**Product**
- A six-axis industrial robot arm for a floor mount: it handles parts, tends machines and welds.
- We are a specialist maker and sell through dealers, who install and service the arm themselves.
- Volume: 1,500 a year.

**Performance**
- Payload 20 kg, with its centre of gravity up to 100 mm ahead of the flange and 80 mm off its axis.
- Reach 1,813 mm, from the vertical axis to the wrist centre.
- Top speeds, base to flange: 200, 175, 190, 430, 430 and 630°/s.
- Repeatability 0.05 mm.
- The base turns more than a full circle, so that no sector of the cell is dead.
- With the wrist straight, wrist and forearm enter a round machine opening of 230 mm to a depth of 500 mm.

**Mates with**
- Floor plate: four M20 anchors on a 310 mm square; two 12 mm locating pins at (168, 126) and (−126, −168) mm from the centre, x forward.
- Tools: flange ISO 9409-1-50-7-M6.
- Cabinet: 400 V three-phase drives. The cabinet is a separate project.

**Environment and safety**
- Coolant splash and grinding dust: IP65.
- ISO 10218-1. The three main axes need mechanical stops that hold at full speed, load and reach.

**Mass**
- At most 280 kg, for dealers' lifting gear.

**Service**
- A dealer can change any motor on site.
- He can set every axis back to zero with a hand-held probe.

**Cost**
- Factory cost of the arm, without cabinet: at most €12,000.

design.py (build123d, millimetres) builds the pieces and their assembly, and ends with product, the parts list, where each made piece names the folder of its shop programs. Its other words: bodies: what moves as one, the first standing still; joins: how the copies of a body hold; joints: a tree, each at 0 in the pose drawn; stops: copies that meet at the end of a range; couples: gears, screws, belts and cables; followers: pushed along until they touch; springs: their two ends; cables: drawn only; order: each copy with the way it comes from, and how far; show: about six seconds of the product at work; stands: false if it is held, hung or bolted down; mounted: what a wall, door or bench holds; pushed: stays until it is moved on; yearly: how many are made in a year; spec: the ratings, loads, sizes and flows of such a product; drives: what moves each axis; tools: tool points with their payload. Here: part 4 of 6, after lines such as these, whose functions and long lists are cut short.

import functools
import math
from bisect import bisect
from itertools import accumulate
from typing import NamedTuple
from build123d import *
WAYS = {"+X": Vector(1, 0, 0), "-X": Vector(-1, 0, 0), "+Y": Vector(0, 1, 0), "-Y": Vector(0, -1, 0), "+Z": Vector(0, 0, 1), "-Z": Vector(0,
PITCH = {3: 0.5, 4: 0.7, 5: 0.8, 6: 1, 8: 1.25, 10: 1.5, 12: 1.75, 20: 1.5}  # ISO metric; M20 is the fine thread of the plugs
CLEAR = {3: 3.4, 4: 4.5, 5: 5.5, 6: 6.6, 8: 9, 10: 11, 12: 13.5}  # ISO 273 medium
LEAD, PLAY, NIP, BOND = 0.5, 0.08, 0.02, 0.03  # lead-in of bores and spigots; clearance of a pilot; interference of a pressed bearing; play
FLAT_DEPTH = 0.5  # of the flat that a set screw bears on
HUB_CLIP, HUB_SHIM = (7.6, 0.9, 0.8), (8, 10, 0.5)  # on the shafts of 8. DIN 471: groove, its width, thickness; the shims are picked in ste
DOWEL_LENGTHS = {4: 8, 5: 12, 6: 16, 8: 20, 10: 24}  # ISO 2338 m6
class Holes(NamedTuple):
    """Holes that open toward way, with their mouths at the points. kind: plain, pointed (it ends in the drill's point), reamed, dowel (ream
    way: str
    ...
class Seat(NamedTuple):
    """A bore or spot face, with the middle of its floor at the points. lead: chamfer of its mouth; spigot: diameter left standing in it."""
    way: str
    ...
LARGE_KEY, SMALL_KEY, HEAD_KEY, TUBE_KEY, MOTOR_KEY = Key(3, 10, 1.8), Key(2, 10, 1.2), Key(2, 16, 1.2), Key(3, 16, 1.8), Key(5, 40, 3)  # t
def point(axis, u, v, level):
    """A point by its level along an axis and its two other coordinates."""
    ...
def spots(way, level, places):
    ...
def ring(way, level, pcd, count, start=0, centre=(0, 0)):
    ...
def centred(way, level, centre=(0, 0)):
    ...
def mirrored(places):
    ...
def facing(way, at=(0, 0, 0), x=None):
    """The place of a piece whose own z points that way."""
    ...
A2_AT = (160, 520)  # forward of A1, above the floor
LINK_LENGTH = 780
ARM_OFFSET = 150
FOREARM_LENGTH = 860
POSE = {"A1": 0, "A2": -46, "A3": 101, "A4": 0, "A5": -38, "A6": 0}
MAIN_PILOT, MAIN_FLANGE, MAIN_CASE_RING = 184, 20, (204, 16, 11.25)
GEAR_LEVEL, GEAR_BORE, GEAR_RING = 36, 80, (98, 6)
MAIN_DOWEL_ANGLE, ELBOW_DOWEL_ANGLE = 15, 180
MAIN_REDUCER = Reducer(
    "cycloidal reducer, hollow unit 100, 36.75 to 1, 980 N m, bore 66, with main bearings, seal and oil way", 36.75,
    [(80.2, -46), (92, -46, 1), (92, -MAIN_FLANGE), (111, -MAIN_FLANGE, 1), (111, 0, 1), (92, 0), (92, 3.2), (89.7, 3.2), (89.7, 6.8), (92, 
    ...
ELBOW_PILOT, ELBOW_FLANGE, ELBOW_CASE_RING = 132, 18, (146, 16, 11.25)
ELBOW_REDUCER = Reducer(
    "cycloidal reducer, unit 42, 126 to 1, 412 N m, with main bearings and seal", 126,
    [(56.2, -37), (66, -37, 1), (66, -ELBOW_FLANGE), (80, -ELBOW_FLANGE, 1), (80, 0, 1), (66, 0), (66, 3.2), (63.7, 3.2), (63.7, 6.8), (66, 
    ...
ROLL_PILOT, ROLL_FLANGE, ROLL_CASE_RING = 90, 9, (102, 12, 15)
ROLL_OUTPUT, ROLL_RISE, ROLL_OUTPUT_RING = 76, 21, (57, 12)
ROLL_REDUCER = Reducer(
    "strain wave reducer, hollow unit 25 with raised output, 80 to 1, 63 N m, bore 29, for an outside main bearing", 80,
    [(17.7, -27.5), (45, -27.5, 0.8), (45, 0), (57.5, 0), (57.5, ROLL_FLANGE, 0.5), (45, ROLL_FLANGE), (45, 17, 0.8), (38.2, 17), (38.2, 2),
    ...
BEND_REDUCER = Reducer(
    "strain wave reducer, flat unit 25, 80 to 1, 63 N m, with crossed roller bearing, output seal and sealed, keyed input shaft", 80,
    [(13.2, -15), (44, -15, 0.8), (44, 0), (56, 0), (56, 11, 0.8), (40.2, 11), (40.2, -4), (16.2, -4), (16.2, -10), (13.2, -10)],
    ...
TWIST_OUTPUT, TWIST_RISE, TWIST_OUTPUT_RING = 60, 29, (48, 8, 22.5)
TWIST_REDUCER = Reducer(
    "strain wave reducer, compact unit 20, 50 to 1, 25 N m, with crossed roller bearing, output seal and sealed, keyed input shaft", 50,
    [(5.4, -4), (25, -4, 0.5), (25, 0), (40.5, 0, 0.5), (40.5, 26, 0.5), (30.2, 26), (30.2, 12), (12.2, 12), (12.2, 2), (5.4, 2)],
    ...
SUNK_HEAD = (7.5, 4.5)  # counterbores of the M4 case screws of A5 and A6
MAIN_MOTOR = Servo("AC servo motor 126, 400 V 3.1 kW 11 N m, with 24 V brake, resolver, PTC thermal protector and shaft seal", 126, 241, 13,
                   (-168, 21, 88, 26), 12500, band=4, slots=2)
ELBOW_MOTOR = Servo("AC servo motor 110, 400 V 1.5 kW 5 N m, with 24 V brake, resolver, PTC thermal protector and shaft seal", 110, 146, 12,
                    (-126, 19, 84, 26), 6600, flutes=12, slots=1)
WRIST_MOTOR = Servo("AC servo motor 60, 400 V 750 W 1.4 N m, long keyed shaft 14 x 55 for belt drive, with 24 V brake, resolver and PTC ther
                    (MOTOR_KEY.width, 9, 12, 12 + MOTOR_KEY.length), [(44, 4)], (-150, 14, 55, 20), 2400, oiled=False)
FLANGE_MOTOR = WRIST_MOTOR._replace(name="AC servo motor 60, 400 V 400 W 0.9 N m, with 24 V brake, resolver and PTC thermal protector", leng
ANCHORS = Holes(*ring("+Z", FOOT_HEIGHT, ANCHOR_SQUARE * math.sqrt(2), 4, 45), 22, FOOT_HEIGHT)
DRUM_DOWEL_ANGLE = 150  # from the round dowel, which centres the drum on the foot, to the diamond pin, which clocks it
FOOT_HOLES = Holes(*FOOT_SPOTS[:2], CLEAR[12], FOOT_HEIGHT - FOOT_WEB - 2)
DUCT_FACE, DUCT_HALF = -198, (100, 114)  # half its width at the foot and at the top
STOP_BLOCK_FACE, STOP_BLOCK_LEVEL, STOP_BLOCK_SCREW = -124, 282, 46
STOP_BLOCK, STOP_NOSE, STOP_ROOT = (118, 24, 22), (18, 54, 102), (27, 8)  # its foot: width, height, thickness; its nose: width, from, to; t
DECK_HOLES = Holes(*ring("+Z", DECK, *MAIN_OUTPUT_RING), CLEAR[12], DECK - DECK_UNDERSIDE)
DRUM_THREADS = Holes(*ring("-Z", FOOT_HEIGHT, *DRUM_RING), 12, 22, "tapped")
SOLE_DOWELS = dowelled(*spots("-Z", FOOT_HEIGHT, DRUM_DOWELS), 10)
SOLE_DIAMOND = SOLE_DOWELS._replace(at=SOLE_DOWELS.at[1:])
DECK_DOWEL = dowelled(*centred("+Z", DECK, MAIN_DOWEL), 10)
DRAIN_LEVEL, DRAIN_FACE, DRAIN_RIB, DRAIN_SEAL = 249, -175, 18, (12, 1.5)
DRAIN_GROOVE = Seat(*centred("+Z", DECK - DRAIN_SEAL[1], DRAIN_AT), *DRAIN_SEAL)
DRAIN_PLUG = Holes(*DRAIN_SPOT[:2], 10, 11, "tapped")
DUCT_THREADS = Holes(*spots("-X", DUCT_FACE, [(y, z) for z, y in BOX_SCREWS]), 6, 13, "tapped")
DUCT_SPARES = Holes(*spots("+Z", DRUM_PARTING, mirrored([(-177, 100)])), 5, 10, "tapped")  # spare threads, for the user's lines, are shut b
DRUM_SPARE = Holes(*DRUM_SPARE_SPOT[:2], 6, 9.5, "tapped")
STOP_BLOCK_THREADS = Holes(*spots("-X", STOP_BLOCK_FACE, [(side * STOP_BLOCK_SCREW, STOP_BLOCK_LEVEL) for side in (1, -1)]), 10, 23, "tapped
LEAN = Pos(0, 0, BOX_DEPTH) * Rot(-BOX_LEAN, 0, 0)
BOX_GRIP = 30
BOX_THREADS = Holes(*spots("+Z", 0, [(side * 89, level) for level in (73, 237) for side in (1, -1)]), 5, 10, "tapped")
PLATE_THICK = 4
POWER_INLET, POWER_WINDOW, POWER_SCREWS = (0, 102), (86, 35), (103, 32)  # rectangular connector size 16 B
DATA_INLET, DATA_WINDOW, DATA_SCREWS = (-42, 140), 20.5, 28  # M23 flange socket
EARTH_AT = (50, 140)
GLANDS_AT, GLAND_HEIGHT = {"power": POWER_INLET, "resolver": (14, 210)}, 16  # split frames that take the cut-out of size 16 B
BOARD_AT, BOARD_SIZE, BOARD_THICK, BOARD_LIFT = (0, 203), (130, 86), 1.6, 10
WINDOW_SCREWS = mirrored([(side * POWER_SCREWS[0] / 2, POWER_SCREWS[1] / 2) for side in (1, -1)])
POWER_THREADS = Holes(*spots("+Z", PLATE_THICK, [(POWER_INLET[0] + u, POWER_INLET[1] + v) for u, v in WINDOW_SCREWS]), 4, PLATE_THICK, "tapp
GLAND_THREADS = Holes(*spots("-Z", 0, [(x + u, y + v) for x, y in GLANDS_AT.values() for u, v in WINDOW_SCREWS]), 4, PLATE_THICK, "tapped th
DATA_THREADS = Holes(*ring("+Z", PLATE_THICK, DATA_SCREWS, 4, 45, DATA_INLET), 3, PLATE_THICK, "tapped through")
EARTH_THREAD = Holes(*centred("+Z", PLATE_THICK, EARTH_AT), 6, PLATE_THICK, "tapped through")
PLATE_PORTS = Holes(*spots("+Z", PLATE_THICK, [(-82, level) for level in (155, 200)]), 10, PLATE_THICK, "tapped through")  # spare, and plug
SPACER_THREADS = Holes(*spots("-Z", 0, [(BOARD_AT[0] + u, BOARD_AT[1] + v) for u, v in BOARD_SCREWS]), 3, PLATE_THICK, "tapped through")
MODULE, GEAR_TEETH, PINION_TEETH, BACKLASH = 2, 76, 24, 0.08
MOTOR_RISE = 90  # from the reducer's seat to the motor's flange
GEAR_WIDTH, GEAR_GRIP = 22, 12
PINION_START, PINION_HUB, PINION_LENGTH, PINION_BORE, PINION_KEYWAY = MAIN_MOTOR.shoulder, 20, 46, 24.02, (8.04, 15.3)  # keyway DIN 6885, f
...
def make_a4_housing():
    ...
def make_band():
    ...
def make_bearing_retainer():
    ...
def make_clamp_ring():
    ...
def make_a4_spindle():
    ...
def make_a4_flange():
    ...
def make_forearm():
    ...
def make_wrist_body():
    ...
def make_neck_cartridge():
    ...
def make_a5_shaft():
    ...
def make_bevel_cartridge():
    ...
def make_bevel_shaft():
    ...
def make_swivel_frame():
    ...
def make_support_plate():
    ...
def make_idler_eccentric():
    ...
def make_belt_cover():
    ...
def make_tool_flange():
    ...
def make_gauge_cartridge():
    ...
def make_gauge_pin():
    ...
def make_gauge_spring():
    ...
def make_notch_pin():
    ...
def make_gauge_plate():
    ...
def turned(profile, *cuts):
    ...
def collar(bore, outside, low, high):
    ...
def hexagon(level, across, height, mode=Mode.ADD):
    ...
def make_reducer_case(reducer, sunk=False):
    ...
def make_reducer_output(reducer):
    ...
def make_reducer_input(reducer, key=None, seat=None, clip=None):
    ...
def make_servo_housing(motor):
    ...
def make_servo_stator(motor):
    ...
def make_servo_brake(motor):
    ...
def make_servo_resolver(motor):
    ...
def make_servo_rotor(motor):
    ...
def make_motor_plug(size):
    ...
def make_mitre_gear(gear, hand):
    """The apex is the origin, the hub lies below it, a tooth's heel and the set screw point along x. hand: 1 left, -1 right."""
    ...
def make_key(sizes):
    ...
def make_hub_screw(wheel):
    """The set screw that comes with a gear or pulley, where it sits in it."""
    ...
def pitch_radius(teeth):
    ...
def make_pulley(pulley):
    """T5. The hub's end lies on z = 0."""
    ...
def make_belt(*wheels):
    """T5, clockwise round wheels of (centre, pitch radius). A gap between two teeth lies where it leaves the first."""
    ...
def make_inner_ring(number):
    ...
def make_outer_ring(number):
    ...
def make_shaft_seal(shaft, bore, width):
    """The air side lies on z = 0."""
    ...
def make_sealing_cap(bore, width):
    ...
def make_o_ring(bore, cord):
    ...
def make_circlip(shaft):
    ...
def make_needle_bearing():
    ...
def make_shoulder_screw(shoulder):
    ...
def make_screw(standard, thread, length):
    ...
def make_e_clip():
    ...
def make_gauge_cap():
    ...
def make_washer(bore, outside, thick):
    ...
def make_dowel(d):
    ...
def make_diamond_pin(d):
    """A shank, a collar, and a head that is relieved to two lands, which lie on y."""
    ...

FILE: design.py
def make_anchor_bolt():
    thread, across, head = ANCHOR
    with BuildPart() as bolt:
        hexagon(0, across, head)
        revolve(*half([(0, 0), (0.6 * across, 0), (0.6 * across, head - 2), (0.48 * across, head), (0, head)]), mode=Mode.INTERSECT)
        revolve(*half([(0, -ANCHOR_REACH), (thread / 2, -ANCHOR_REACH), (thread / 2, 0), (0, 0)]))
    return bolt.part


def make_earth_nut():
    with BuildPart() as nut:
        hexagon(0, *EARTH_NUT)
        machine(Holes(*centred("-Z", 0), EARTH_THREAD.d, EARTH_NUT[1]))
    return nut.part


@functools.cache
def make_screw_plug(thread):
    across, height, length, key = SCREW_PLUGS[thread]
    with BuildPart() as plug:
        revolve(*half([(0, -length), (thread / 2, -length, 0.8), (thread / 2, 0), (across / 2, 0), (across / 2, height, LEAD), (0, height)]))
        hexagon(height - 0.75 * key, key, key, Mode.SUBTRACT)
    return plug.part


def make_standoff():
    with BuildPart() as standoff:
        hexagon(0, 5.5, BOARD_LIFT)
        revolve(*half([(0, -PLATE_THICK), (1.5, -PLATE_THICK, 0.3), (1.5, 0), (0, 0)]))
        machine(STANDOFF_THREAD)
    return standoff.part


def clip_centre(bundle):
    """Where a P-clip holds its bundle, which runs along y, measured from its screw."""
    return Vector(bundle / 2 + CLIP_REACH, 0, bundle / 2 + CLIP_LINER + CLIP_BAND)


@functools.cache
def make_p_clip(bundle):
    centre = clip_centre(bundle)
    with BuildPart() as clip:
        with BuildSketch():
            with Locations(((centre.X - 7.5) / 2, 0)):
                RectangleRounded(centre.X + 7.5, 15, 3)
            Circle(CLEAR[6] / 2, mode=Mode.SUBTRACT)
        extrude(amount=2 * CLIP_BAND)
        revolve(*half(collar(bundle + 0.4, 2 * centre.Z - 0.4, -7, 7), "Y", (centre.X, centre.Z)))
    return clip.part


def make_junction_box():
    width, height, depth = JUNCTION_BOX
    screws = mirrored([(0, JUNCTION_PITCH / 2)])
    with BuildPart() as box:
        loft(drafted("Z", oblong((-width / 2, -height / 2), (width / 2, height / 2), 3), (0, 0), (depth - 1.5, 0), (depth, 1.5)), ruled=True)
        extrude(outline("Z", 0, oblong((width / 2 - 4, 0), (width / 2 + 14, height / 2 - 1), 2)), 2, (0, 0, 1))  # tag for the leads' screens, with two screws
        for y in (6, 17):
            revolve(*boss("Z", (width / 2 + 8, y), 3, 2, 4.5, 20))
        machine(Seat(*spots("+Z", JUNCTION_GRIP, screws), 10, depth), Holes(*spots("+Z", JUNCTION_GRIP, screws), CLEAR[5], JUNCTION_GRIP))
    return box.part


def make_conduit_fitting():
    """The collar lies on z = 0, the thread points down."""
    socket = [(CONDUIT_D / 2 + 0.3, FITTING_LENGTH), (CONDUIT_D / 2 + 0.3, FITTING_LENGTH - FITTING_SOCKET), (13.5, FITTING_LENGTH - FITTING_SOCKET)]
    with BuildPart() as fitting:
        hexagon(0, 40, 6)
        machine(Holes(*centred("+Z", 6), 27, 6))
        revolve(*half([(13.5, -FITTING_STUB), (FITTING_THREAD / 2, -FITTING_STUB, 1), (FITTING_THREAD / 2, 0), (18, 0), (18, 12), (19.5, 14), (19.5, FITTING_LENGTH, 1), *socket]))
    return fitting.part


def make_lock_nut():
    with BuildPart() as nut:
        hexagon(0, 39, LOCK_NUT)
        machine(Holes(*centred("+Z", LOCK_NUT), FITTING_THREAD, LOCK_NUT))
    return nut.part


def make_breakout_cap():
    d, length = BREAKOUT
    return turned([(0, CAP_THREAD), (FITTING_THREAD / 2, CAP_THREAD), (FITTING_THREAD / 2, 0), (d / 2, 0, LEAD), (d / 2, length, -4), (0, length)])


def make_conduit_end_fitting():
    """It lies along y, as the clip that grips it."""
    r, neck, socket, mouth = END_FITTING / 2, CONDUIT_D / 2 + 0.2, CONDUIT_D / 2 + 0.1, -END_SEAL / 2 - FITTING_SOCKET
    with BuildPart() as fitting:
        revolve(*half([(0, -END_SEAL / 2), (socket, -END_SEAL / 2), (socket, mouth, LEAD), (r, mouth, 1), (r, -END_NECK / 2), (neck, -END_NECK / 2), (neck, END_NECK / 2), (r, END_NECK / 2), (r, END_SEAL / 2, 1),
                       (0, END_SEAL / 2)], "Y"))
        machine(*(Holes(*centred("+Y", END_SEAL / 2, at), GLAND_CABLES[kind]["arm"][1], END_SEAL) for kind, at in TRUNKS.items()))
    return fitting.part


def make_power_inlet():
    """In the plate's frame, from its outer face."""
    with BuildPart() as inlet:
        with BuildSketch():
            RectangleRounded(POWER_SCREWS[0] + 10, POWER_SCREWS[1] + 11, 4)
            with GridLocations(*POWER_SCREWS, 2, 2):
                Circle(CLEAR[4] / 2, mode=Mode.SUBTRACT)
        extrude(amount=INLET_FLANGE)
        with BuildSketch():
            RectangleRounded(POWER_WINDOW[0] + 5, POWER_WINDOW[1] + 7, 4)
        extrude(amount=29)
        with BuildSketch():
            RectangleRounded(POWER_WINDOW[0] - 2, POWER_WINDOW[1] - 2, 3)
        extrude(amount=-INLET_INSIDE)
        with BuildSketch(Plane.XY.offset(29)):
            RectangleRounded(*POWER_WINDOW, 2)
            with GridLocations(7, 14, 11, 2):  # pins
                Circle(1.25, mode=Mode.SUBTRACT)
        extrude(amount=-12, mode=Mode.SUBTRACT)
    return inlet.part

def make_gland_frame(kind):
    """It stands on z = 0, and its rubber inserts grip the cables."""
    with BuildPart() as frame:
        with BuildSketch():
            RectangleRounded(POWER_SCREWS[0] + 10, POWER_SCREWS[1] + 11, 4)
            with Locations(WINDOW_SCREWS):
                Circle(CLEAR[4] / 2, mode=Mode.SUBTRACT)
            for y, d in GLAND_CABLES[kind].values():
                with Locations((y + GLANDS_AT[kind][0], 0)):
                    Circle(d / 2, mode=Mode.SUBTRACT)
        extrude(amount=GLAND_HEIGHT)
    return frame.part


def make_tube_grommet():
    with BuildPart() as grommet:
        revolve(*half([(0, 0), (GROMMET_D / 2, 0, 0.8), (GROMMET_D / 2, GROMMET_HEIGHT, 0.8), (0, GROMMET_HEIGHT)]))
        machine(*(Holes(*centred("-Z", 0, LANES[f"{name} {kind}"]), d, GROMMET_HEIGHT) for kind, cables in GLAND_CABLES.items() for name, (_, d) in cables.items()))
    return grommet.part


def make_data_inlet():
    with BuildPart() as inlet:
        with BuildSketch():
            RectangleRounded(26, 26, 3)
        extrude(amount=DATA_FLANGE)
        revolve(*half([(0, -DATA_INSIDE), (10, -DATA_INSIDE, 1), (10, 20, LEAD), (8.5, 20), (8.5, 10), (0, 10)]))
        machine(Holes(*ring("+Z", DATA_FLANGE, DATA_SCREWS, 4, 45), CLEAR[3], DATA_FLANGE))
    return inlet.part


def make_ring_terminal():
    with BuildPart() as terminal:
        with BuildSketch():
            Circle(6)
            Rectangle(12, 5, align=(Align.MIN, Align.CENTER))
            Circle(3.2, mode=Mode.SUBTRACT)
        extrude(amount=EARTH_LUG)
        revolve(*half([(0, 10), (3, 10), (3, 20), (0, 20)], "X", (0, 3.2)))
    return terminal.part


# ---------------------------------------------------------------- where things stand

BASE = Rot(0, 0, 180)
COLUMN = BASE * Rot(0, 0, POSE["A1"])
LINK = COLUMN * Pos(point("Y", *A2_AT, 0)) * Rot(0, POSE["A2"], 0)
ELBOW = LINK * Pos(LINK_LENGTH, 0, 0) * Rot(0, POSE["A3"], 0)
ARM = ELBOW * Pos(0, 0, ARM_OFFSET)
FOREARM = ARM * Rot(POSE["A4"], 0, 0)
WRIST = FOREARM * Pos(FOREARM_LENGTH, 0, 0)
HEAD = WRIST * Rot(0, POSE["A5"], 0)
TOOL = HEAD * Rot(POSE["A6"], 0, 0)


def along(frame, x, way="+X", side=None, centre=(0, 0)):
    """A place on a line along a link, for a piece whose z points forward or back."""
    return frame * facing(way, point("X", *centre, x), side)


def across(frame, y, way="+Y", side=None, centre=(0, 0)):
    """A place on a line across a link."""
    return frame * facing(way, point("Y", *centre, y), side)


def meshing(gear, way, teeth):
    """The place of a mitre gear whose z points that way, in mesh with a like one: its mirror image, half a pitch on."""
    plane = Plane(gear)
    normal = (plane.z_dir - way).normalized()
    return Location(Plane(plane.origin, plane.x_dir - normal * 2 * plane.x_dir.dot(normal), way)) * Rot(0, 0, 180 / teeth)


def key_in(place, wheel):
    """The place of the key in a gear or pulley that stands there."""
    level = -wheel.key_level if isinstance(wheel, Mitre) else wheel.hub_length + PULLEY_FACE / 2 - PULLEY_KEY_AT
    return place * facing("+Y", (0, wheel.bore / 2 - wheel.key.depth, level), "+Z")


def mouths(frame, holes, lift=0):
    return [frame * facing(holes.way, at + WAYS[holes.way] * lift) for at in holes.at]


GLAND_PLATE = along(BASE, DUCT_FACE, "-X", "-Y")
GLANDS = {kind: GLAND_PLATE * facing("-Z", at, "-X") for kind, at in GLANDS_AT.items()}
BOX = GLAND_PLATE * Pos(0, 0, PLATE_THICK)
PLATE = BOX * LEAN
BOARD = PLATE * Pos(*BOARD_AT, -BOARD_LIFT) * Rot(0, 180, 0)
STANDOFFS = mouths(PLATE, SPACER_THREADS)
EARTH = PLATE * facing("-Z", EARTH_AT, "-X")
STAGES = {"A1": COLUMN * A1_STAGE, "A2": COLUMN * A2_STAGE}
GEARS = {axis: stage * Rot(0, 0, 180 / GEAR_TEETH) for axis, stage in STAGES.items()}
CASES = {**STAGES, "A3": across(ARM, A3_SEAT, centre=ELBOW_AT), "A4": along(ARM, A4_SEAT), "A5": across(WRIST, A5_SEAT), "A6": along(HEAD, NOSE_FACE)}
OUTPUTS = {"A1": BASE * A1_STAGE, "A2": across(LINK, A2_SEAT), "A3": across(LINK, A3_SEAT, centre=A3_AT), "A4": along(FOREARM, A4_SEAT), "A5": across(HEAD, A5_SEAT), "A6": along(TOOL, NOSE_FACE)}
PLATE_OF_MOTOR = across(ARM, MOTOR_PLATE_SEAT, centre=ELBOW_AT)
SERVOS = {"A1": MAIN_MOTOR, "A2": MAIN_MOTOR, "A3": ELBOW_MOTOR, "A4": WRIST_MOTOR, "A5": WRIST_MOTOR, "A6": FLANGE_MOTOR}
MOTORS = {"A1": COLUMN * facing("-Z", (*A1_MOTOR_AT, A1_MOTOR_PAD.level)), "A2": across(COLUMN, A2_MOTOR_PAD.level, "-Y", "-Z", A2_MOTOR_AT),
          "A3": across(ARM, MOTOR_PLATE_SEAT + MOTOR_PLATE_THICK, "-Y", centre=ELBOW_AT),
          **{axis: along(ARM, ARM_REAR - SPACER_LENGTH * (axis == "A6"), side="-Z", centre=at) for axis, at in WRIST_MOTORS_AT.items()}}
PLUGS = {axis: [MOTORS[axis] * Pos(reach, side * spacing, level + size / 2) for side in (-1, 1)] for axis, motor in SERVOS.items() for level, spacing, reach, size in [motor.sockets]}
SPACER = along(ARM, ARM_REAR - SPACER_LENGTH)
A4_HOUSING_PLACE = along(ARM, ARM_FRONT)
NECK = along(WRIST, NECK_SEAT)
A5_SHAFT_PLACE = along(WRIST, NECK_SEAT, side="+Z")
CARTRIDGES = [across(WRIST, CHEEK_FACE, "-Y"), across(HEAD, CHEEK_FACE, "-Y", centre=BELT_SHAFT_AT)]
SUPPORT = across(HEAD, CHEEK_FACE, "-Y")
LARGE_MITRES = [along(WRIST, 0), across(WRIST, 0, "-Y", "-X") * Rot(0, 0, 180 / LARGE_MITRE.teeth)]
A5_INPUT = LARGE_MITRES[1] * facing("-Z", (0, 0, -A5_SEAT), "+Y")
BELT_SHAFT_TURN = 90 - math.degrees(-HEAD_BELT_SPAN % BELT_PITCH / pitch_radius(HEAD_PULLEY_TEETH))
BEVEL_SHAFTS = [across(HEAD, CHEEK_FACE, "-Y", centre=centre) * Rot(0, 0, turn) for centre, turn in (((0, 0), 90), (BELT_SHAFT_AT, BELT_SHAFT_TURN))]
CROSS_MITRE, BELT_MITRE = (shaft * facing("-Z", (0, 0, CHEEK_FACE), "+Y") for shaft in BEVEL_SHAFTS)
SMALL_MITRES = [meshing(CROSS_MITRE, Plane(WRIST).x_dir, SMALL_MITRE.teeth), CROSS_MITRE, BELT_MITRE, meshing(BELT_MITRE, -Plane(HEAD).x_dir, SMALL_MITRE.teeth)]
ROD = SMALL_MITRES[0] * facing("+Z", (0, 0, A6_ROD[1] - FOREARM_LENGTH), "+Y")
A6_INPUT = SMALL_MITRES[3] * facing("-Z", (0, 0, HEAD_BELT_SPAN - NOSE_FACE), "+Y")
COUPLING_PLACE = ROD * Pos(0, 0, -COUPLING[-1][1])
NEEDLE_PLACES = [along(ARM, A5_TUBE[3] - NEEDLE_DEPTH), NECK * Pos(0, 0, SHAFT_NEEDLE_LEVEL)]
ROTORS = {**{axis: stage * facing("-Z", (*A1_MOTOR_AT, MOTOR_RISE)) for axis, stage in STAGES.items()}, "A3": MOTORS["A3"],
          **{axis: along(ARM, ARM_REAR, side="-Y", centre=WRIST_MOTORS_AT[axis]) for axis in BELT_LEVELS}, "A6": ROD * Pos(0, 0, ARM_REAR - SPACER_LENGTH - A6_ROD[1])}
PINIONS = {axis: ROTORS[axis] * Pos(0, 0, PINION_START) for axis in STAGES}
MOTOR_PULLEY_PLACES = {axis: along(ARM, MOTOR_PULLEY_AT, side="+Z", centre=WRIST_MOTORS_AT[axis]) for axis in BELT_LEVELS}
TUBE_PULLEY_PLACES = {axis: along(ARM, level + PULLEY_FACE / 2 + TUBE_PULLEYS[axis].hub_length, "-X", "+Z") for axis, level in BELT_LEVELS.items()}
HEAD_PULLEY_PLACES = [shaft * facing("+Z", (0, 0, HEAD_PULLEY_LEVEL), "-Y") for shaft in BEVEL_SHAFTS]
HUB_FRONTS = [gear * Pos(0, 0, -SMALL_MITRE.front) for gear in SMALL_MITRES] + [wheel * Pos(0, 0, HEAD_PULLEY.hub_length + PULLEY_FACE) for wheel in HEAD_PULLEY_PLACES]
IDLER = SUPPORT * Pos(*IDLER_AT, SUPPORT_THICK)
ARM_BELT = [((x, 0), pitch_radius(ARM_PULLEY_TEETH)) for x in (0, WRIST_MOTOR_PITCH)]
HEAD_BELT = [*((at, pitch_radius(HEAD_PULLEY_TEETH)) for at in ((0, 0), BELT_SHAFT_AT)), (IDLER_AT, BEARINGS["6201"][2] / 2 + TOOTH_TIP)]
RETAINER_PLACE = CASES["A4"] * Pos(0, 0, RETAINER_LEVEL)
BEARING_PLACES = {"6805": [along(ARM, A4_JOURNAL[1]), *(NECK * Pos(0, 0, level) for level in NECK_BEARINGS), SUPPORT * Pos(0, 0, SUPPORT_BEARING.at[0].Z - BEARINGS["6805"][3])],
                  "6802": [along(ARM, A5_JOURNAL[1])], "6004": [OUTPUTS["A4"] * Pos(0, 0, TUBE_BEARING_LEVEL)], "688": [NECK * Pos(0, 0, NOSE_BEARING)],
                  "698": [cartridge * Pos(0, 0, level) for cartridge in CARTRIDGES for level in BEVEL_BEARINGS], "6201": [IDLER * Pos(0, 0, IDLER_LEVEL)], "7013": [CASES["A4"] * Pos(0, 0, MAIN_BEARING_LEVEL)]}
BRACKET_PLACE = across(ARM, BRACKET_LEVEL, "-Y")
FITTING = BRACKET_PLACE * Pos(*FITTING_AT, BRACKET_THICK) * Rot(0, 0, FITTING_TURN)
CONDUIT_CLIPS = [*mouths(COLUMN, COLUMN_CLIP), *(place * Rot(0, 0, 90) for place in mouths(LINK, LINK_CLIPS))]
LEAD_CLIPS = [across(ARM, ARM_CLIP_FACE, side="-Z", centre=at) for at in ARM_CLIPS_AT]
JUNCTION = across(COLUMN, JUNCTION_FACE, centre=JUNCTION_AT)
FINGER = COLUMN * Pos(0, 0, BAR_LEVEL)
HOLDER_PLACE = across(COLUMN, HOLDER_SEAT, "-Y", centre=A2_AT) * Rot(0, 0, HOLDER_ANGLE)
BUFFERS = [HOLDER_PLACE * Rot(0, 0, side * BUFFER_ANGLE) * facing(way, (A2_STOP_RADIUS, -side * BUFFER[2], BUFFER[1] / 2)) for side, way in ((1, "+Y"), (-1, "-Y"))]
ELBOW_STOP = mouths(ARM, RIM_SPOTS)[0]
POST_PLACES = [COLUMN * Rot(0, 0, side * POST_ANGLE) * Pos(BAR_RADIUS, 0, POST_SEAT) * Rot(0, 0, turn) for side, turn in ((1, 0), (-1, 180))]
GAUGE_SEATS = {"A1": ("column", COLUMN, A1_GAUGE, "Base drum-1"), "A2": ("column", COLUMN, A2_GAUGE, "Link arm-1"), "A3": ("arm", ARM, A3_GAUGE, "Link arm-1"),  # body, frame, hole, the piece with the notch
               "A4": ("arm", CASES["A4"], A4_GAUGE, "Clamp ring-1"), "A5": ("head", HEAD, A5_GAUGE, "Notch pin-1"), "A6": ("head", SUPPORT, A6_GAUGE, "Tool flange-1")}
GAUGES = [place for _, frame, holes, _ in GAUGE_SEATS.values() for place in mouths(frame, holes)]
WRIST_PLUG_PLACES = [*(place for holes in WRIST_PLUGS for place in mouths(WRIST, holes)), *mouths(HEAD, HEAD_FILL, GAUGE_PLATE[2]), *mouths(HEAD, HEAD_DRAIN)]


class Screws(NamedTuple):
    """Like screws that go through a grip into tapped holes; frames: one for each set of those holes."""
    body: str
    frames: list
    holes: Holes
    grip: float
    length: int
    standard: str = "ISO4762"

    @property
    def places(self):
        return [place for frame in self.frames for place in mouths(frame, self.holes, self.grip)]


class Dowels(NamedTuple):
    """Like dowels, pressed half way into the holes of a host. diamond: the angle of the line from a diamond pin to its pilot or round dowel; its lands lie across that line."""
    body: str
    host: str
    frame: Location
    holes: Holes
    diamond: float = None

    @property
    def places(self):
        return [place * Rot(0, 0, self.diamond or 0) for place in mouths(self.frame, self.holes, -DOWEL_LENGTHS[self.holes.d] / 2)]


DOWELS = {
    "Drum dowel": Dowels("base", "Base drum-1", BASE, SOLE_DOWELS._replace(at=SOLE_DOWELS.at[:1])),
    "Drum diamond pin": Dowels("base", "Base drum-1", BASE, SOLE_DIAMOND, 90 - DRUM_DOWEL_ANGLE / 2),
    "A1 dowel": Dowels("base", "Base drum-1", BASE, DECK_DOWEL, MAIN_DOWEL_ANGLE),
    "A2 dowel": Dowels("link", "Link arm-1", LINK, LINK_DOWELS[0], MAIN_DOWEL_ANGLE),
    "A3 dowel": Dowels("link", "Link arm-1", LINK, LINK_DOWELS[1], ELBOW_DOWEL_ANGLE),
    "A4 housing dowel": Dowels("arm", "A4 housing-1", A4_HOUSING_PLACE, A4_HOUSING_DOWEL),
    "Spindle dowel": Dowels("forearm", "Clamp ring-1", OUTPUTS["A4"], CLAMP_DOWEL),
    "Forearm dowel": Dowels("forearm", "A4 spindle-1", OUTPUTS["A4"], SPINDLE_DOWELS[1]),
    "Wrist dowel": Dowels("forearm", "Wrist body-1", WRIST, WRIST_DOWEL),
    "A5 dowel": Dowels("head", "Swivel frame-1", HEAD, CHEEK_DOWEL),
    "Flange dowel": Dowels("flange", "Tool flange-1", along(TOOL, NOSE_FACE + TWIST_RISE), FLANGE_DOWEL),
}
SCREWS = {
    "Drum screw": Screws("base", [BASE], DRUM_THREADS, FOOT_HOLES.depth, 35),
    "Box screw": Screws("base", [BASE], DUCT_THREADS, BOX_GRIP + PLATE_THICK, 45),
    "Plate screw": Screws("base", [PLATE], BOX_THREADS, PLATE_THICK, 12),
    "Gland screw": Screws("base", [GLAND_PLATE], GLAND_THREADS, GLAND_HEIGHT, 20),
    "Power inlet screw": Screws("base", [PLATE], POWER_THREADS, INLET_FLANGE, 10),
    "Data inlet screw": Screws("base", [PLATE], DATA_THREADS, DATA_FLANGE, 8),
    "Earth screw": Screws("base", [EARTH], Holes(*centred("+Z", 0), EARTH_THREAD.d, PLATE_THICK), EARTH_LUG + EARTH_WASHER[2], 12),
    "Board screw": Screws("base", STANDOFFS, STANDOFF_THREAD, BOARD_THICK, 6),
    "Stop block screw": Screws("base", [BASE], STOP_BLOCK_THREADS, STOP_BLOCK[2], 40),
    "Duct blanking screw": Screws("base", [BASE], DUCT_SPARES, 0, 8, "ISO7380"),
    "Drum blanking screw": Screws("base", [BASE], DRUM_SPARE, 0, 8),
    "A1 output screw": Screws("base", [OUTPUTS["A1"]], MAIN_REDUCER.output_holes, DECK_HOLES.depth, 40),
    "A1 case screw": Screws("column", [COLUMN], A1_THREADS, MAIN_FLANGE, 35),
    "A1 gear screw": Screws("A1 gear", [GEARS["A1"]], MAIN_REDUCER.input_holes, GEAR_GRIP, 20),
    "A1 pinion screw": Screws("A1 rotor", [PINIONS["A1"]], PINION_THREAD, 0, 5, "ISO4026"),
    "A1 motor screw": Screws("column", [COLUMN], A1_MOTOR_THREADS, MAIN_MOTOR.flange, 25),
    "Stop bar screw": Screws("column", [COLUMN], POST_HOLES._replace(d=BAR_THREADS.d), 0, POST_SCREW + FITTED_THREAD[1], "ISO7379"),
    "Junction box screw": Screws("column", [COLUMN], JUNCTION_THREADS, JUNCTION_GRIP, 40),
    "Column clip screw": Screws("column", [COLUMN], COLUMN_CLIP, 2 * CLIP_BAND, 12),
    "A2 case screw": Screws("column", [COLUMN], A2_THREADS, MAIN_FLANGE, 35),
    "A2 gear screw": Screws("A2 gear", [GEARS["A2"]], MAIN_REDUCER.input_holes, GEAR_GRIP, 20),
    "A2 pinion screw": Screws("A2 rotor", [PINIONS["A2"]], PINION_THREAD, 0, 5, "ISO4026"),
    "A2 motor screw": Screws("column", [COLUMN], A2_MOTOR_THREADS, MAIN_MOTOR.flange, 25),
    "A2 stop screw": Screws("column", [COLUMN], A2_STOP_THREADS, HOLDER_GRIP + A2_STOP_BORES.height, HOLDER_SCREW + FITTED_THREAD[1], "ISO7379"),
    "A2 output screw": Screws("link", [OUTPUTS["A2"]], MAIN_REDUCER.output_holes, SHOULDER_GRIP + SHOULDER_WASHER[2], 45),
    "A3 output screw": Screws("link", [OUTPUTS["A3"]], ELBOW_REDUCER.output_holes, ELBOW_GRIP + ELBOW_WASHER[2], 35),
    "Shoulder cover screw": Screws("link", [LINK], COVER_THREADS[0], COVER_THICK, 12),
    "Elbow cover screw": Screws("link", [LINK], COVER_THREADS[1], COVER_THICK, 12),
    "Link clip screw": Screws("link", [LINK], LINK_CLIPS, 2 * CLIP_BAND, 12),
    "A3 case screw": Screws("arm", [ARM], A3_THREADS, ELBOW_FLANGE, 30),
    "A3 stop screw": Screws("arm", [ARM], A3_STOP_THREAD, SLEEVE_SINK[1] + SLEEVE_SPIGOT[1], 70),
    "Motor plate screw": Screws("arm", [ARM], MOTOR_PLATE_THREADS, MOTOR_PLATE_GRIP, 16),
    "A3 motor screw": Screws("arm", [PLATE_OF_MOTOR], A3_MOTOR_THREADS, ELBOW_MOTOR.flange, 22),
    "A4 motor screw": Screws("arm", [ARM], WRIST_MOTOR_THREADS["A4"], WRIST_MOTOR.flange + MOTOR_WASHER[2], 16),
    "A5 motor screw": Screws("arm", [ARM], WRIST_MOTOR_THREADS["A5"], WRIST_MOTOR.flange + MOTOR_WASHER[2], 16),
    "A6 motor screw": Screws("arm", [ARM], WRIST_MOTOR_THREADS["A6"], FLANGE_MOTOR.flange + SPACER_LENGTH, 50),
    "Lid screw": Screws("arm", [ARM], LID_THREADS, COVER_THICK, 10, "ISO7380"),
    "Bracket screw": Screws("arm", [ARM], BRACKET_THREADS, BRACKET_THICK, 12),
    "Arm clip screw": Screws("arm", [ARM], ARM_CLIP, 2 * CLIP_BAND, 12),
    "Arm blanking screw": Screws("arm", [ARM], ARM_SPARE, 0, 10),
    "A4 housing screw": Screws("arm", [A4_HOUSING_PLACE], A4_HOUSING_THREADS, FLANGE_GRIP, 20),
    "A4 case screw": Screws("arm", [CASES["A4"]], A4_THREADS, ROLL_FLANGE + A4_CASE_GRIP, 40),
    "Retainer screw": Screws("arm", [CASES["A4"]], RETAINER_THREADS, RETAINER_LEVEL + RETAINER_GRIP - BAND_FLOOR, 16),

    "A4 input screw": Screws("A4 shaft", [CASES["A4"]], ROLL_REDUCER.input_holes, A4_FLANGE_GRIP, 8),
    "A4 output screw": Screws("forearm", [OUTPUTS["A4"]], ROLL_REDUCER.output_holes, SPINDLE_START + SPINDLE_GRIP - ROLL_RISE, 50),
    "Forearm screw": Screws("forearm", [OUTPUTS["A4"]], SPINDLE_THREADS, FOREARM_GRIP, 25),
    "Wrist screw": Screws("forearm", [WRIST], WRIST_THREADS, FLANGE_GRIP, 20),
    "Neck screw": Screws("forearm", [WRIST], NECK_THREADS, NECK_GRIP, 12),
    "Coupling screw": Screws("A6 rod", [COUPLING_PLACE], COUPLING_THREAD, -FLAT_DEPTH, 5, "ISO4026"),
    "A5 case screw": Screws("forearm", [WRIST], A5_THREADS, BEND_REDUCER.case_holes.depth - SUNK_HEAD[1], 16),
    "Cross cartridge screw": Screws("forearm", [WRIST], CROSS_THREADS, CARTRIDGE_GRIP, 8),
    "A5 output screw": Screws("head", [OUTPUTS["A5"]], BEND_REDUCER.output_holes, CHEEK_HOLES.depth, 20),
    "Head cartridge screw": Screws("head", [HEAD], BELT_SHAFT_THREADS, CARTRIDGE_GRIP, 8),
    "Support screw": Screws("head", [HEAD], PLATE_THREADS, SUPPORT_GRIP, 16),
    "Idler screw": Screws("head", [SUPPORT], IDLER_THREAD, IDLER_GRIP, 30, "ISO7380"),
    "Belt cover screw": Screws("head", [SUPPORT], SUPPORT_THREADS, COVER_HOLES.depth, 20),
    "Gauge plate screw": Screws("head", [HEAD], GAUGE_PLATE_THREADS, GAUGE_PLATE[2], 6, "ISO7380"),
    "A6 case screw": Screws("head", [HEAD], A6_THREADS, TWIST_REDUCER.case_holes.depth - SUNK_HEAD[1], 30),
    "Tool flange screw": Screws("flange", [OUTPUTS["A6"]], TWIST_REDUCER.output_holes, TOOL_GRIP, 16),
}


def screws(name):
    row = SCREWS[name]
    return [place * make_screw(row.standard, row.holes.d, row.length) for place in row.places]


def shoulder_screws(name):
    shoulder = SCREWS[name].length - FITTED_THREAD[1]
    return at_each([place * Pos(0, 0, -shoulder) for place in SCREWS[name].places], make_shoulder_screw(shoulder))


def dowels(name):
    row = DOWELS[name]
    return at_each(row.places, make_dowel(row.holes.d) if row.diamond is None else make_diamond_pin(row.holes.d))


def washers(screw, sizes):
    return [place * Pos(0, 0, -sizes[2]) * make_washer(*sizes) for place in SCREWS[screw].places]


def at_each(places, piece):
    return [place * piece for place in places]


def of(places, *axes):
    return [places[axis] for axis in axes]


if __name__ == "__main__":
    assembly = Compound(children=[
        BASE * make_base_foot(),  # Base foot-1
        BASE * make_base_drum(),  # Base drum-1
        *at_each(mouths(BASE, ANCHORS), make_washer(*ANCHOR_WASHER)),  # Anchor washer
        *at_each(mouths(BASE, ANCHORS, ANCHOR_WASHER[2]), make_anchor_bolt()),  # Anchor bolt
        GLAND_PLATE * make_gland_plate(),  # Gland plate-1
        GLANDS["power"] * make_gland_frame("power"),  # Power cable gland-1
        GLANDS["resolver"] * make_gland_frame("resolver"),  # Resolver cable gland-1
        BOX * make_connection_box(),  # Connection box-1
        PLATE * make_connector_plate(),  # Connector plate-1
        PLATE * Pos(*POWER_INLET, PLATE_THICK) * make_power_inlet(),  # Power inlet-1
        PLATE * Pos(*DATA_INLET, PLATE_THICK) * make_data_inlet(),  # Data inlet-1
        EARTH * make_ring_terminal(),  # Earth terminal-1
        EARTH * Pos(0, 0, EARTH_LUG) * make_washer(*EARTH_WASHER),  # Earth lock washer-1
        PLATE * Pos(*EARTH_AT, PLATE_THICK) * make_earth_nut(),  # Earth nut-1
        *at_each(STANDOFFS, make_standoff()),  # Standoff
        BOARD * make_resolver_board(),  # Resolver board-1
        along(BASE, STOP_BLOCK_FACE, "-X", centre=(0, STOP_BLOCK_LEVEL)) * make_stop_block(),  # Stop block-1
        *at_each(mouths(BASE, DRAIN_PLUG), make_screw_plug(10)),  # A1 drain plug
        *at_each(mouths(BASE, DRAIN_GROOVE, DRAIN_SEAL[1] / 2) + mouths(LINK, OIL_WAY_GROOVE, DRAIN_SEAL[1] / 2), make_o_ring(*O_RINGS["Oil way O-ring"])),  # Oil way O-ring

        COLUMN * make_column(),  # Column-1
        COLUMN * Pos(0, 0, GUIDE_TUBE_LEVEL) * make_guide_tube(),  # Guide tube-1
        COLUMN * Pos(0, 0, GROMMET_LEVEL) * make_tube_grommet(),  # Tube grommet-1
        *at_each(POST_PLACES, make_stop_post()),  # Stop post
        FINGER * make_stop_bar(),  # Stop bar-1
        FINGER * make_stop_finger(),  # Stop finger-1
        *at_each([FINGER, FINGER * facing("-Z", (0, 0, BAR_THICK))], make_stop_liner()),  # Stop liner
        FINGER * Pos(0, 0, LEG_END) * make_stop_boot(),  # Stop boot-1
        *at_each(STAGES.values(), make_reducer_case(MAIN_REDUCER)),  # Main reducer case
        *at_each(of(OUTPUTS, "A1", "A2"), make_reducer_output(MAIN_REDUCER)),  # Main reducer output
        *at_each(GEARS.values(), make_reducer_input(MAIN_REDUCER)),  # Main reducer input
        *at_each([stage * Pos(0, 0, REDUCER_GROOVE) for stage in STAGES.values()], make_o_ring(*O_RINGS["Main reducer O-ring"])),  # Main reducer O-ring
        *at_each([gear * Pos(0, 0, GEAR_LEVEL) for gear in GEARS.values()], make_centre_gear()),  # Centre gear
        GEARS["A1"] * Pos(0, 0, GEAR_SEAL_LEVEL) * make_shaft_seal(*SEALS["Guide tube seal"]),  # Guide tube seal-1
        GEARS["A2"] * Pos(0, 0, GEAR_SEAL_LEVEL) * make_sealing_cap(*SEALS["Guide tube seal"][1:]),  # Sealing cap-1
        *at_each(PINIONS.values(), make_motor_pinion()),  # Motor pinion
        *at_each(of(MOTORS, "A1", "A2"), make_servo_housing(MAIN_MOTOR)),  # Main motor housing
        *at_each(of(MOTORS, "A1", "A2"), make_servo_stator(MAIN_MOTOR)),  # Main motor stator
        *at_each(of(ROTORS, "A1", "A2"), make_servo_rotor(MAIN_MOTOR)),  # Main motor rotor
        *at_each(of(MOTORS, "A1", "A2"), make_servo_brake(MAIN_MOTOR)),  # Main motor brake
        *at_each(of(MOTORS, "A1", "A2"), make_servo_resolver(MAIN_MOTOR)),  # Main motor resolver
        *at_each([motor * Pos(0, 0, MOTOR_GROOVE) for motor in of(MOTORS, "A1", "A2")], make_o_ring(*O_RINGS["Main motor O-ring"])),  # Main motor O-ring
        *at_each(PLUGS["A1"] + PLUGS["A2"] + PLUGS["A3"], make_motor_plug(MAIN_MOTOR.sockets[3])),  # Large motor plug
        *at_each(mouths(COLUMN, OIL_PLUG_THREADS) + mouths(COLUMN, A1_PLUG), make_screw_plug(20)),  # Oil plug
        HOLDER_PLACE * make_stop_holder(),  # Stop holder-1
        *at_each(BUFFERS, make_stop_buffer()),  # Stop buffer
        JUNCTION * make_junction_box(),  # Junction box-1
        *at_each(CONDUIT_CLIPS, make_p_clip(CONDUIT_D)),  # Conduit clip
        CONDUIT_CLIPS[0] * Pos(clip_centre(CONDUIT_D)) * make_conduit_end_fitting(),  # Conduit end fitting-1
        *at_each(GAUGES, make_gauge_cartridge()),  # Gauge cartridge
        *at_each(GAUGES, make_gauge_pin()),  # Gauge pin
        *at_each([place * Pos(0, 0, GAUGE_FLOOR) for place in GAUGES], make_gauge_spring()),  # Gauge spring
        *at_each([place * Pos(0, 0, GAUGE_NOSE - E_CLIP[1]) for place in GAUGES], make_e_clip()),  # Gauge clip
        *at_each([place * Pos(0, 0, GAUGE_COLLAR) for place in GAUGES], make_gauge_cap()),  # Gauge cap

        LINK * make_link_arm(),  # Link arm-1
        across(LINK, LINK_BACK, "-Y") * make_shoulder_cover(),  # Shoulder cover-1
        across(LINK, LINK_BACK, "-Y", centre=A3_AT) * make_elbow_cover(),  # Elbow cover-1
        *washers("A2 output screw", SHOULDER_WASHER),  # A2 output washer
        *washers("A3 output screw", ELBOW_WASHER),  # A3 output washer

        ARM * make_arm_housing(),  # Arm housing-1
        CASES["A3"] * make_reducer_case(ELBOW_REDUCER),  # A3 reducer case-1
        OUTPUTS["A3"] * make_reducer_output(ELBOW_REDUCER),  # A3 reducer output-1
        CASES["A3"] * make_reducer_input(ELBOW_REDUCER, ELBOW_MOTOR.key),  # A3 reducer input-1
        CASES["A3"] * Pos(0, 0, REDUCER_GROOVE) * make_o_ring(*O_RINGS["A3 reducer O-ring"]),  # A3 reducer O-ring-1
        PLATE_OF_MOTOR * make_motor_plate(),  # Motor plate-1
        PLATE_OF_MOTOR * Pos(0, 0, MOTOR_PLATE_GROOVE.height / 2) * make_o_ring(*O_RINGS["Motor plate O-ring"]),  # Motor plate O-ring-1
        *at_each(mouths(ARM, A3_PLUGS), make_screw_plug(10)),  # A3 oil plug
        ELBOW_STOP * make_elbow_stop_sleeve(),  # Elbow stop sleeve-1
        ELBOW_STOP * Pos(0, 0, 1) * make_elbow_stop_buffer(),  # Elbow stop buffer-1
        MOTORS["A3"] * make_servo_housing(ELBOW_MOTOR),  # A3 motor housing-1
        MOTORS["A3"] * make_servo_stator(ELBOW_MOTOR),  # A3 motor stator-1
        ROTORS["A3"] * make_servo_rotor(ELBOW_MOTOR),  # A3 motor rotor-1
        MOTORS["A3"] * make_servo_brake(ELBOW_MOTOR),  # A3 motor brake-1
        MOTORS["A3"] * make_servo_resolver(ELBOW_MOTOR),  # A3 motor resolver-1
        MOTORS["A3"] * Pos(0, 0, MOTOR_GROOVE) * make_o_ring(*O_RINGS["A3 motor O-ring"]),  # A3 motor O-ring-1
        *at_each(mouths(ARM, SUPPLY_THREADS[0]), make_screw_plug(20)),  # Large supply plug
        *at_each([*mouths(ARM, SUPPLY_THREADS[1]), *mouths(ARM, SUPPLY_THREADS[2]), *mouths(PLATE, PLATE_PORTS)], make_screw_plug(10)),  # Small supply plug
        BRACKET_PLACE * make_conduit_bracket(),  # Conduit bracket-1
        FITTING * make_conduit_fitting(),  # Conduit fitting-1
        across(ARM, BRACKET_LEVEL, centre=FITTING_AT) * make_lock_nut(),  # Lock nut-1
        across(ARM, BRACKET_LEVEL + LOCK_NUT, centre=FITTING_AT) * make_breakout_cap(),  # Breakout cap-1
        *at_each(LEAD_CLIPS, make_p_clip(LEAD_BUNDLE)),  # Lead clip
        ARM * Pos(0, 0, LID_LEVEL) * make_belt_lid(),  # Belt lid-1

        *at_each(of(MOTORS, "A4", "A5"), make_servo_housing(WRIST_MOTOR)),  # Wrist motor housing
        *at_each(of(MOTORS, "A4", "A5"), make_servo_stator(WRIST_MOTOR)),  # Wrist motor stator
        *at_each(of(ROTORS, "A4", "A5"), make_servo_rotor(WRIST_MOTOR)),  # Wrist motor rotor
        *at_each(of(MOTORS, "A4", "A5"), make_servo_brake(WRIST_MOTOR)),  # Wrist motor brake
        *at_each(of(MOTORS, "A4", "A5"), make_servo_resolver(WRIST_MOTOR)),  # Wrist motor resolver
        *washers("A4 motor screw", MOTOR_WASHER) + washers("A5 motor screw", MOTOR_WASHER),  # Motor washer
        MOTORS["A6"] * make_servo_housing(FLANGE_MOTOR),  # A6 motor housing-1
        MOTORS["A6"] * make_servo_stator(FLANGE_MOTOR),  # A6 motor stator-1
        ROTORS["A6"] * make_servo_rotor(FLANGE_MOTOR),  # A6 motor rotor-1
        MOTORS["A6"] * make_servo_brake(FLANGE_MOTOR),  # A6 motor brake-1
        MOTORS["A6"] * make_servo_resolver(FLANGE_MOTOR),  # A6 motor resolver-1
        *at_each(PLUGS["A4"] + PLUGS["A5"] + PLUGS["A6"], make_motor_plug(WRIST_MOTOR.sockets[3])),  # Small motor plug
        SPACER * make_motor_spacer(),  # Motor spacer-1
        COUPLING_PLACE * make_coupling(),  # Coupling-1
        MOTOR_PULLEY_PLACES["A4"] * make_pulley(MOTOR_PULLEYS["A4"]),  # A4 motor pulley-1
        MOTOR_PULLEY_PLACES["A4"] * make_hub_screw(MOTOR_PULLEYS["A4"]),  # A4 motor pulley screw-1
        MOTOR_PULLEY_PLACES["A5"] * make_pulley(MOTOR_PULLEYS["A5"]),  # A5 motor pulley-1
        MOTOR_PULLEY_PLACES["A5"] * make_hub_screw(MOTOR_PULLEYS["A5"]),  # A5 motor pulley screw-1
        TUBE_PULLEY_PLACES["A4"] * make_pulley(TUBE_PULLEYS["A4"]),  # A4 tube pulley-1
        TUBE_PULLEY_PLACES["A4"] * make_hub_screw(TUBE_PULLEYS["A4"]),  # A4 tube pulley screw-1
        TUBE_PULLEY_PLACES["A5"] * make_pulley(TUBE_PULLEYS["A5"]),  # A5 tube pulley-1
        TUBE_PULLEY_PLACES["A5"] * make_hub_screw(TUBE_PULLEYS["A5"]),  # A5 tube pulley screw-1
        *at_each([along(ARM, BELT_LEVELS["A4"]), along(ARM, BELT_LEVELS["A5"], side="-Y")], make_belt(*ARM_BELT)),  # Arm belt
        *at_each([key_in(place, TUBE_PULLEYS[axis]) for axis, place in TUBE_PULLEY_PLACES.items()], make_key(TUBE_KEY)),  # Tube key
        along(ARM, A4_TUBE[2]) * make_a4_tube(),  # A4 tube-1
        along(ARM, A5_TUBE[2]) * make_a5_tube(),  # A5 tube-1
        along(ARM, FRONT_TUBE[2]) * make_a5_front_tube(),  # A5 front tube-1
        ROD * make_a6_rod(),  # A6 rod-1
        *at_each(NEEDLE_PLACES, make_needle_bearing()),  # Needle bearing
        NECK * Pos(0, 0, NOSE_BEARING - COLLAR_LENGTH) * make_rod_collar(),  # Rod collar-1

        A4_HOUSING_PLACE * make_a4_housing(),  # A4 housing-1
        *at_each(mouths(A4_HOUSING_PLACE, A4_PLUG), make_screw_plug(8)),  # Grease plug
        along(ARM, A4_TUBE[3]) * make_a4_flange(),  # A4 flange-1
        CASES["A4"] * make_reducer_case(ROLL_REDUCER),  # A4 reducer case-1
        OUTPUTS["A4"] * make_reducer_output(ROLL_REDUCER),  # A4 reducer output-1
        CASES["A4"] * make_reducer_input(ROLL_REDUCER),  # A4 reducer input-1
        CASES["A4"] * make_band(),  # Band-1
        RETAINER_PLACE * make_bearing_retainer(),  # Bearing retainer-1
        RETAINER_PLACE * facing("-Z", (0, 0, SEAL_BORE[2])) * make_shaft_seal(*SEALS["Forearm seal"]),  # Forearm seal-1
        OUTPUTS["A4"] * make_clamp_ring(),  # Clamp ring-1
        OUTPUTS["A4"] * make_a4_spindle(),  # A4 spindle-1
        FOREARM * make_forearm(),  # Forearm-1

        WRIST * make_wrist_body(),  # Wrist body-1
        NECK * make_neck_cartridge(),  # Neck cartridge-1
        A5_SHAFT_PLACE * make_a5_shaft(),  # A5 shaft-1
        NECK * Pos(0, 0, NECK_BEARINGS[0] - NECK_SHIM[2]) * make_washer(*NECK_SHIM),  # Neck shim-1
        NECK * Pos(0, 0, CIRCLIP_GROOVE[1]) * make_circlip(25),  # Circlip-1
        NECK * Pos(0, 0, -SEALS["Neck seal"][2] - 1) * make_shaft_seal(*SEALS["Neck seal"]),  # Neck seal-1
        NECK * Pos(0, 0, ROD_SEAL_LEVEL) * make_shaft_seal(*SEALS["Rod seal"]),  # Rod seal-1
        *at_each(WRIST_PLUG_PLACES, make_screw_plug(8)),  # Wrist oil plug
        mouths(WRIST, NOTCH_PIN_HOLE, -NOTCH_PIN_HOLE.depth)[0] * make_notch_pin(),  # Notch pin-1
        LARGE_MITRES[0] * make_mitre_gear(LARGE_MITRE, 1),  # Large left mitre gear-1
        LARGE_MITRES[1] * make_mitre_gear(LARGE_MITRE, -1),  # Large right mitre gear-1
        *at_each(LARGE_MITRES, make_hub_screw(LARGE_MITRE)),  # Large mitre screw
        *at_each([key_in(gear, LARGE_MITRE) for gear in LARGE_MITRES], make_key(LARGE_KEY)),  # Mitre key
        *at_each([gear * Pos(0, 0, -LARGE_MITRE.back - MITRE_SHIM[2]) for gear in LARGE_MITRES], make_washer(*MITRE_SHIM)),  # Mitre shim
        *at_each(SMALL_MITRES[::2], make_mitre_gear(SMALL_MITRE, 1)),  # Small left mitre gear
        *at_each(SMALL_MITRES[1::2], make_mitre_gear(SMALL_MITRE, -1)),  # Small right mitre gear
        *at_each([key_in(gear, SMALL_MITRE) for gear in SMALL_MITRES], make_key(SMALL_KEY)),  # Small mitre key
        *at_each(HUB_FRONTS + [gear * Pos(0, 0, -SMALL_MITRE.back - HUB_SHIM[2]) for gear in SMALL_MITRES], make_washer(*HUB_SHIM)),  # Hub shim
        *at_each([front * Pos(0, 0, HUB_SHIM[2]) for front in HUB_FRONTS], make_circlip(8)),  # Hub circlip
        *at_each(SMALL_MITRES, make_hub_screw(SMALL_MITRE)),  # Small mitre screw
        CASES["A5"] * make_reducer_case(BEND_REDUCER, True),  # A5 reducer case-1
        OUTPUTS["A5"] * make_reducer_output(BEND_REDUCER),  # A5 reducer output-1

        A5_INPUT * make_reducer_input(BEND_REDUCER, seat=A5_INPUT_KEYWAY),  # A5 reducer input-1
        *at_each(CARTRIDGES, make_bevel_cartridge()),  # Bevel cartridge
        *at_each(BEVEL_SHAFTS, make_bevel_shaft()),  # Bevel shaft
        *at_each([place * facing("-Z", (0, 0, BEVEL_SEAL_LEVEL)) for place in CARTRIDGES], make_shaft_seal(*SEALS["Bevel shaft seal"])),  # Bevel shaft seal

        HEAD * make_swivel_frame(),  # Swivel frame-1
        SUPPORT * make_support_plate(),  # Support plate-1
        *at_each(HEAD_PULLEY_PLACES, make_pulley(HEAD_PULLEY)),  # Head pulley
        *at_each(HEAD_PULLEY_PLACES, make_hub_screw(HEAD_PULLEY)),  # Head pulley screw
        *at_each([key_in(wheel, HEAD_PULLEY) for wheel in HEAD_PULLEY_PLACES], make_key(HEAD_KEY)),  # Head pulley key
        HEAD_PULLEY_PLACES[0] * Pos(0, 0, HEAD_PULLEY.hub_length + PULLEY_FACE / 2) * make_belt(*HEAD_BELT),  # Head belt-1
        IDLER * make_idler_eccentric(),  # Idler eccentric-1
        SUPPORT * Pos(0, 0, SUPPORT_THICK) * make_belt_cover(),  # Belt cover-1
        across(HEAD, GAUGE_PLATE_LEVEL, centre=(GAUGE_PLATE_AT, 0)) * make_gauge_plate(),  # Gauge plate-1
        CASES["A6"] * make_reducer_case(TWIST_REDUCER, True),  # A6 reducer case-1
        OUTPUTS["A6"] * make_reducer_output(TWIST_REDUCER),  # A6 reducer output-1
        A6_INPUT * make_reducer_input(TWIST_REDUCER, seat=TWIST_KEYWAY, clip=TWIST_GROOVE),  # A6 reducer input-1
        along(TOOL, NOSE_FACE + TWIST_RISE) * make_tool_flange(),  # Tool flange-1

        *at_each(BEARING_PLACES["6805"], make_inner_ring("6805")),  # Bearing 6805 inner ring
        *at_each(BEARING_PLACES["6805"], make_outer_ring("6805")),  # Bearing 6805 outer ring
        *at_each(BEARING_PLACES["6802"], make_inner_ring("6802")),  # Bearing 6802 inner ring
        *at_each(BEARING_PLACES["6802"], make_outer_ring("6802")),  # Bearing 6802 outer ring
        *at_each(BEARING_PLACES["6004"], make_inner_ring("6004")),  # Bearing 6004 inner ring
        *at_each(BEARING_PLACES["6004"], make_outer_ring("6004")),  # Bearing 6004 outer ring
        *at_each(BEARING_PLACES["698"], make_inner_ring("698")),  # Bearing 698 inner ring
        *at_each(BEARING_PLACES["698"], make_outer_ring("698")),  # Bearing 698 outer ring
        *at_each(BEARING_PLACES["688"], make_inner_ring("688")),  # Bearing 688 inner ring
        *at_each(BEARING_PLACES["688"], make_outer_ring("688")),  # Bearing 688 outer ring
        *at_each(BEARING_PLACES["6201"], make_inner_ring("6201")),  # Bearing 6201 inner ring
        *at_each(BEARING_PLACES["6201"], make_outer_ring("6201")),  # Bearing 6201 outer ring
        *at_each(BEARING_PLACES["7013"], make_inner_ring("7013")),  # Bearing 7013 inner ring
        *at_each(BEARING_PLACES["7013"], make_outer_ring("7013")),  # Bearing 7013 outer ring

        *dowels("Drum dowel"),  # Drum dowel
        *dowels("Drum diamond pin"),  # Drum diamond pin
        *dowels("A1 dowel"),  # A1 dowel
        *dowels("A2 dowel"),  # A2 dowel
        *dowels("A3 dowel"),  # A3 dowel
        *dowels("A4 housing dowel"),  # A4 housing dowel
        *dowels("Spindle dowel"),  # Spindle dowel
        *dowels("Forearm dowel"),  # Forearm dowel
        *dowels("Wrist dowel"),  # Wrist dowel
        *dowels("A5 dowel"),  # A5 dowel
        *dowels("Flange dowel"),  # Flange dowel

        *screws("Drum screw"),  # Drum screw
        *screws("Box screw"),  # Box screw
        *screws("Plate screw"),  # Plate screw
        *screws("Gland screw"),  # Gland screw
        *screws("Power inlet screw"),  # Power inlet screw
        *screws("Data inlet screw"),  # Data inlet screw
        *screws("Earth screw"),  # Earth screw
        *screws("Board screw"),  # Board screw
        *screws("Stop block screw"),  # Stop block screw
        *screws("Duct blanking screw"),  # Duct blanking screw
        *screws("Drum blanking screw"),  # Drum blanking screw
        *screws("A1 output screw"),  # A1 output screw
        *screws("A1 case screw"),  # A1 case screw
        *screws("A1 gear screw"),  # A1 gear screw
        *screws("A1 pinion screw"),  # A1 pinion screw
        *screws("A1 motor screw"),  # A1 motor screw
        *shoulder_screws("Stop bar screw"),  # Stop bar screw
        *screws("Junction box screw"),  # Junction box screw
        *screws("Column clip screw"),  # Column clip screw
        *screws("A2 case screw"),  # A2 case screw
        *screws("A2 gear screw"),  # A2 gear screw
        *screws("A2 pinion screw"),  # A2 pinion screw
        *screws("A2 motor screw"),  # A2 motor screw
        *shoulder_screws("A2 stop screw"),  # A2 stop screw
        *screws("A2 output screw"),  # A2 output screw
        *screws("A3 output screw"),  # A3 output screw
        *screws("Shoulder cover screw"),  # Shoulder cover screw
        *screws("Elbow cover screw"),  # Elbow cover screw
        *screws("Link clip screw"),  # Link clip screw
        *screws("A3 case screw"),  # A3 case screw
        *screws("A3 stop screw"),  # A3 stop screw
        *screws("Motor plate screw"),  # Motor plate screw
        *screws("A3 motor screw"),  # A3 motor screw
        *screws("A4 motor screw"),  # A4 motor screw
        *screws("A5 motor screw"),  # A5 motor screw
        *screws("A6 motor screw"),  # A6 motor screw
        *screws("Lid screw"),  # Lid screw
        *screws("Bracket screw"),  # Bracket screw
        *screws("Arm clip screw"),  # Arm clip screw
        *screws("Arm blanking screw"),  # Arm blanking screw
        *screws("A4 housing screw"),  # A4 housing screw
        *screws("A4 case screw"),  # A4 case screw
        *screws("Retainer screw"),  # Retainer screw
        *screws("A4 input screw"),  # A4 input screw
        *screws("A4 output screw"),  # A4 output screw
        *screws("Forearm screw"),  # Forearm screw
        *screws("Wrist screw"),  # Wrist screw
        *screws("Neck screw"),  # Neck screw
        *screws("Coupling screw"),  # Coupling screw
        *screws("A5 case screw"),  # A5 case screw
        *screws("Cross cartridge screw"),  # Cross cartridge screw
        *screws("A5 output screw"),  # A5 output screw
        *screws("Head cartridge screw"),  # Head cartridge screw
        *screws("Support screw"),  # Support screw
        *screws("Idler screw"),  # Idler screw
        *screws("Belt cover screw"),  # Belt cover screw
        *screws("Gauge plate screw"),  # Gauge plate screw
        *screws("A6 case screw"),  # A6 case screw
        *screws("Tool flange screw"),  # Tool flange screw
    ])


# ---------------------------------------------------------------- the product

WHITE, BLACK = "#e9e9f0 paint", "#18181a paint"
MADE = {
    ("ductile iron", WHITE): ["Base foot", "Column"],
    ("ductile iron", BLACK): ["Base drum"],
    ("aluminium A356", WHITE): ["Connection box", "Link arm", "Arm housing", "Forearm", "Wrist body", "Swivel frame", "Belt cover"],
    ("aluminium 6061-T6", WHITE): ["A4 housing", "Support plate"],
    ("aluminium 6061-T6", "black anodised aluminium"): ["Motor spacer"],
    ("aluminium 6061-T6", "aluminium"): ["Neck cartridge", "Bevel cartridge"],
    ("aluminium 5052-H32", WHITE): ["Shoulder cover", "Elbow cover", "Belt lid"],
    ("mild steel S235", "zinc steel"): ["Connector plate", "Gland plate", "Gauge plate"],
    ("mild steel S235", BLACK): ["Conduit bracket"],
    ("structural steel S355", WHITE): ["Stop block"],
    ("steel C45", "blackened steel"): ["Stop post", "Coupling", "A4 flange", "Clamp ring", "Idler eccentric"],
    ("structural steel S355", "blackened steel"): ["Stop holder", "Elbow stop sleeve"],
    ("steel C45", "nickel steel"): ["Motor plate", "Band", "Bearing retainer"],
    ("steel C45", "steel"): ["Guide tube", "A5 shaft", "A4 spindle", "Rod collar"],
    ("hardened shaft steel", "steel"): ["A4 tube", "A5 tube", "A5 front tube", "A6 rod", "Bevel shaft"],
    ("case-hardening steel 16MnCr5", "steel"): ["Centre gear", "Motor pinion"],
    ("alloy steel 42CrMo4", "blackened steel"): ["Stop bar", "Stop finger", "Tool flange"],
    ("stainless steel 303", "stainless steel"): ["Gauge cartridge", "Notch pin"],
    ("stainless steel 420", "stainless steel"): ["Gauge pin"],
    ("stainless steel 304", "stainless steel"): ["Gauge spring"],
    ("rubber NBR", "black rubber"): ["Stop boot"],
    ("TPU", "black rubber"): ["Stop buffer", "Elbow stop buffer"],
    ("PTFE", "black plastic"): ["Stop liner"],
    ("FR4", "green"): ["Resolver board"],
}
MOTOR_PARTS = {"housing": ("aluminium", BLACK, 0.3), "stator": ("steel", "copper", 0.36), "rotor": ("steel", "steel", 0.21), "brake": ("steel", "blackened steel", 0.11), "resolver": ("steel", "steel", 0.02)}  # share of the mass
REDUCER_PARTS = ("case", "output", "input")


def thread(d, start, end, pitch=None, male=False):
    return {"male": male, "d": d, "pitch": pitch or PITCH[d], "from": list(start), "to": list(end)}


def tapped(*sets):
    return [thread(holes.d, at, at - WAYS[holes.way] * holes.depth) for holes in sets if holes for at in holes.at]


def bought(name, material, finish, grams, threads=(), **more):
    return {"bought": name, "material": material, "finish": finish, "grams": round(grams, 1), **({"threads": list(threads)} if threads else {}), **more}


def reducer_pieces(name, reducer):
    return {f"{name} reducer {part}": bought(reducer.name, "steel", "steel", grams, tapped(holes))
            for part, grams, holes in zip(REDUCER_PARTS, reducer.grams, (None, reducer.output_holes, reducer.input_holes))}
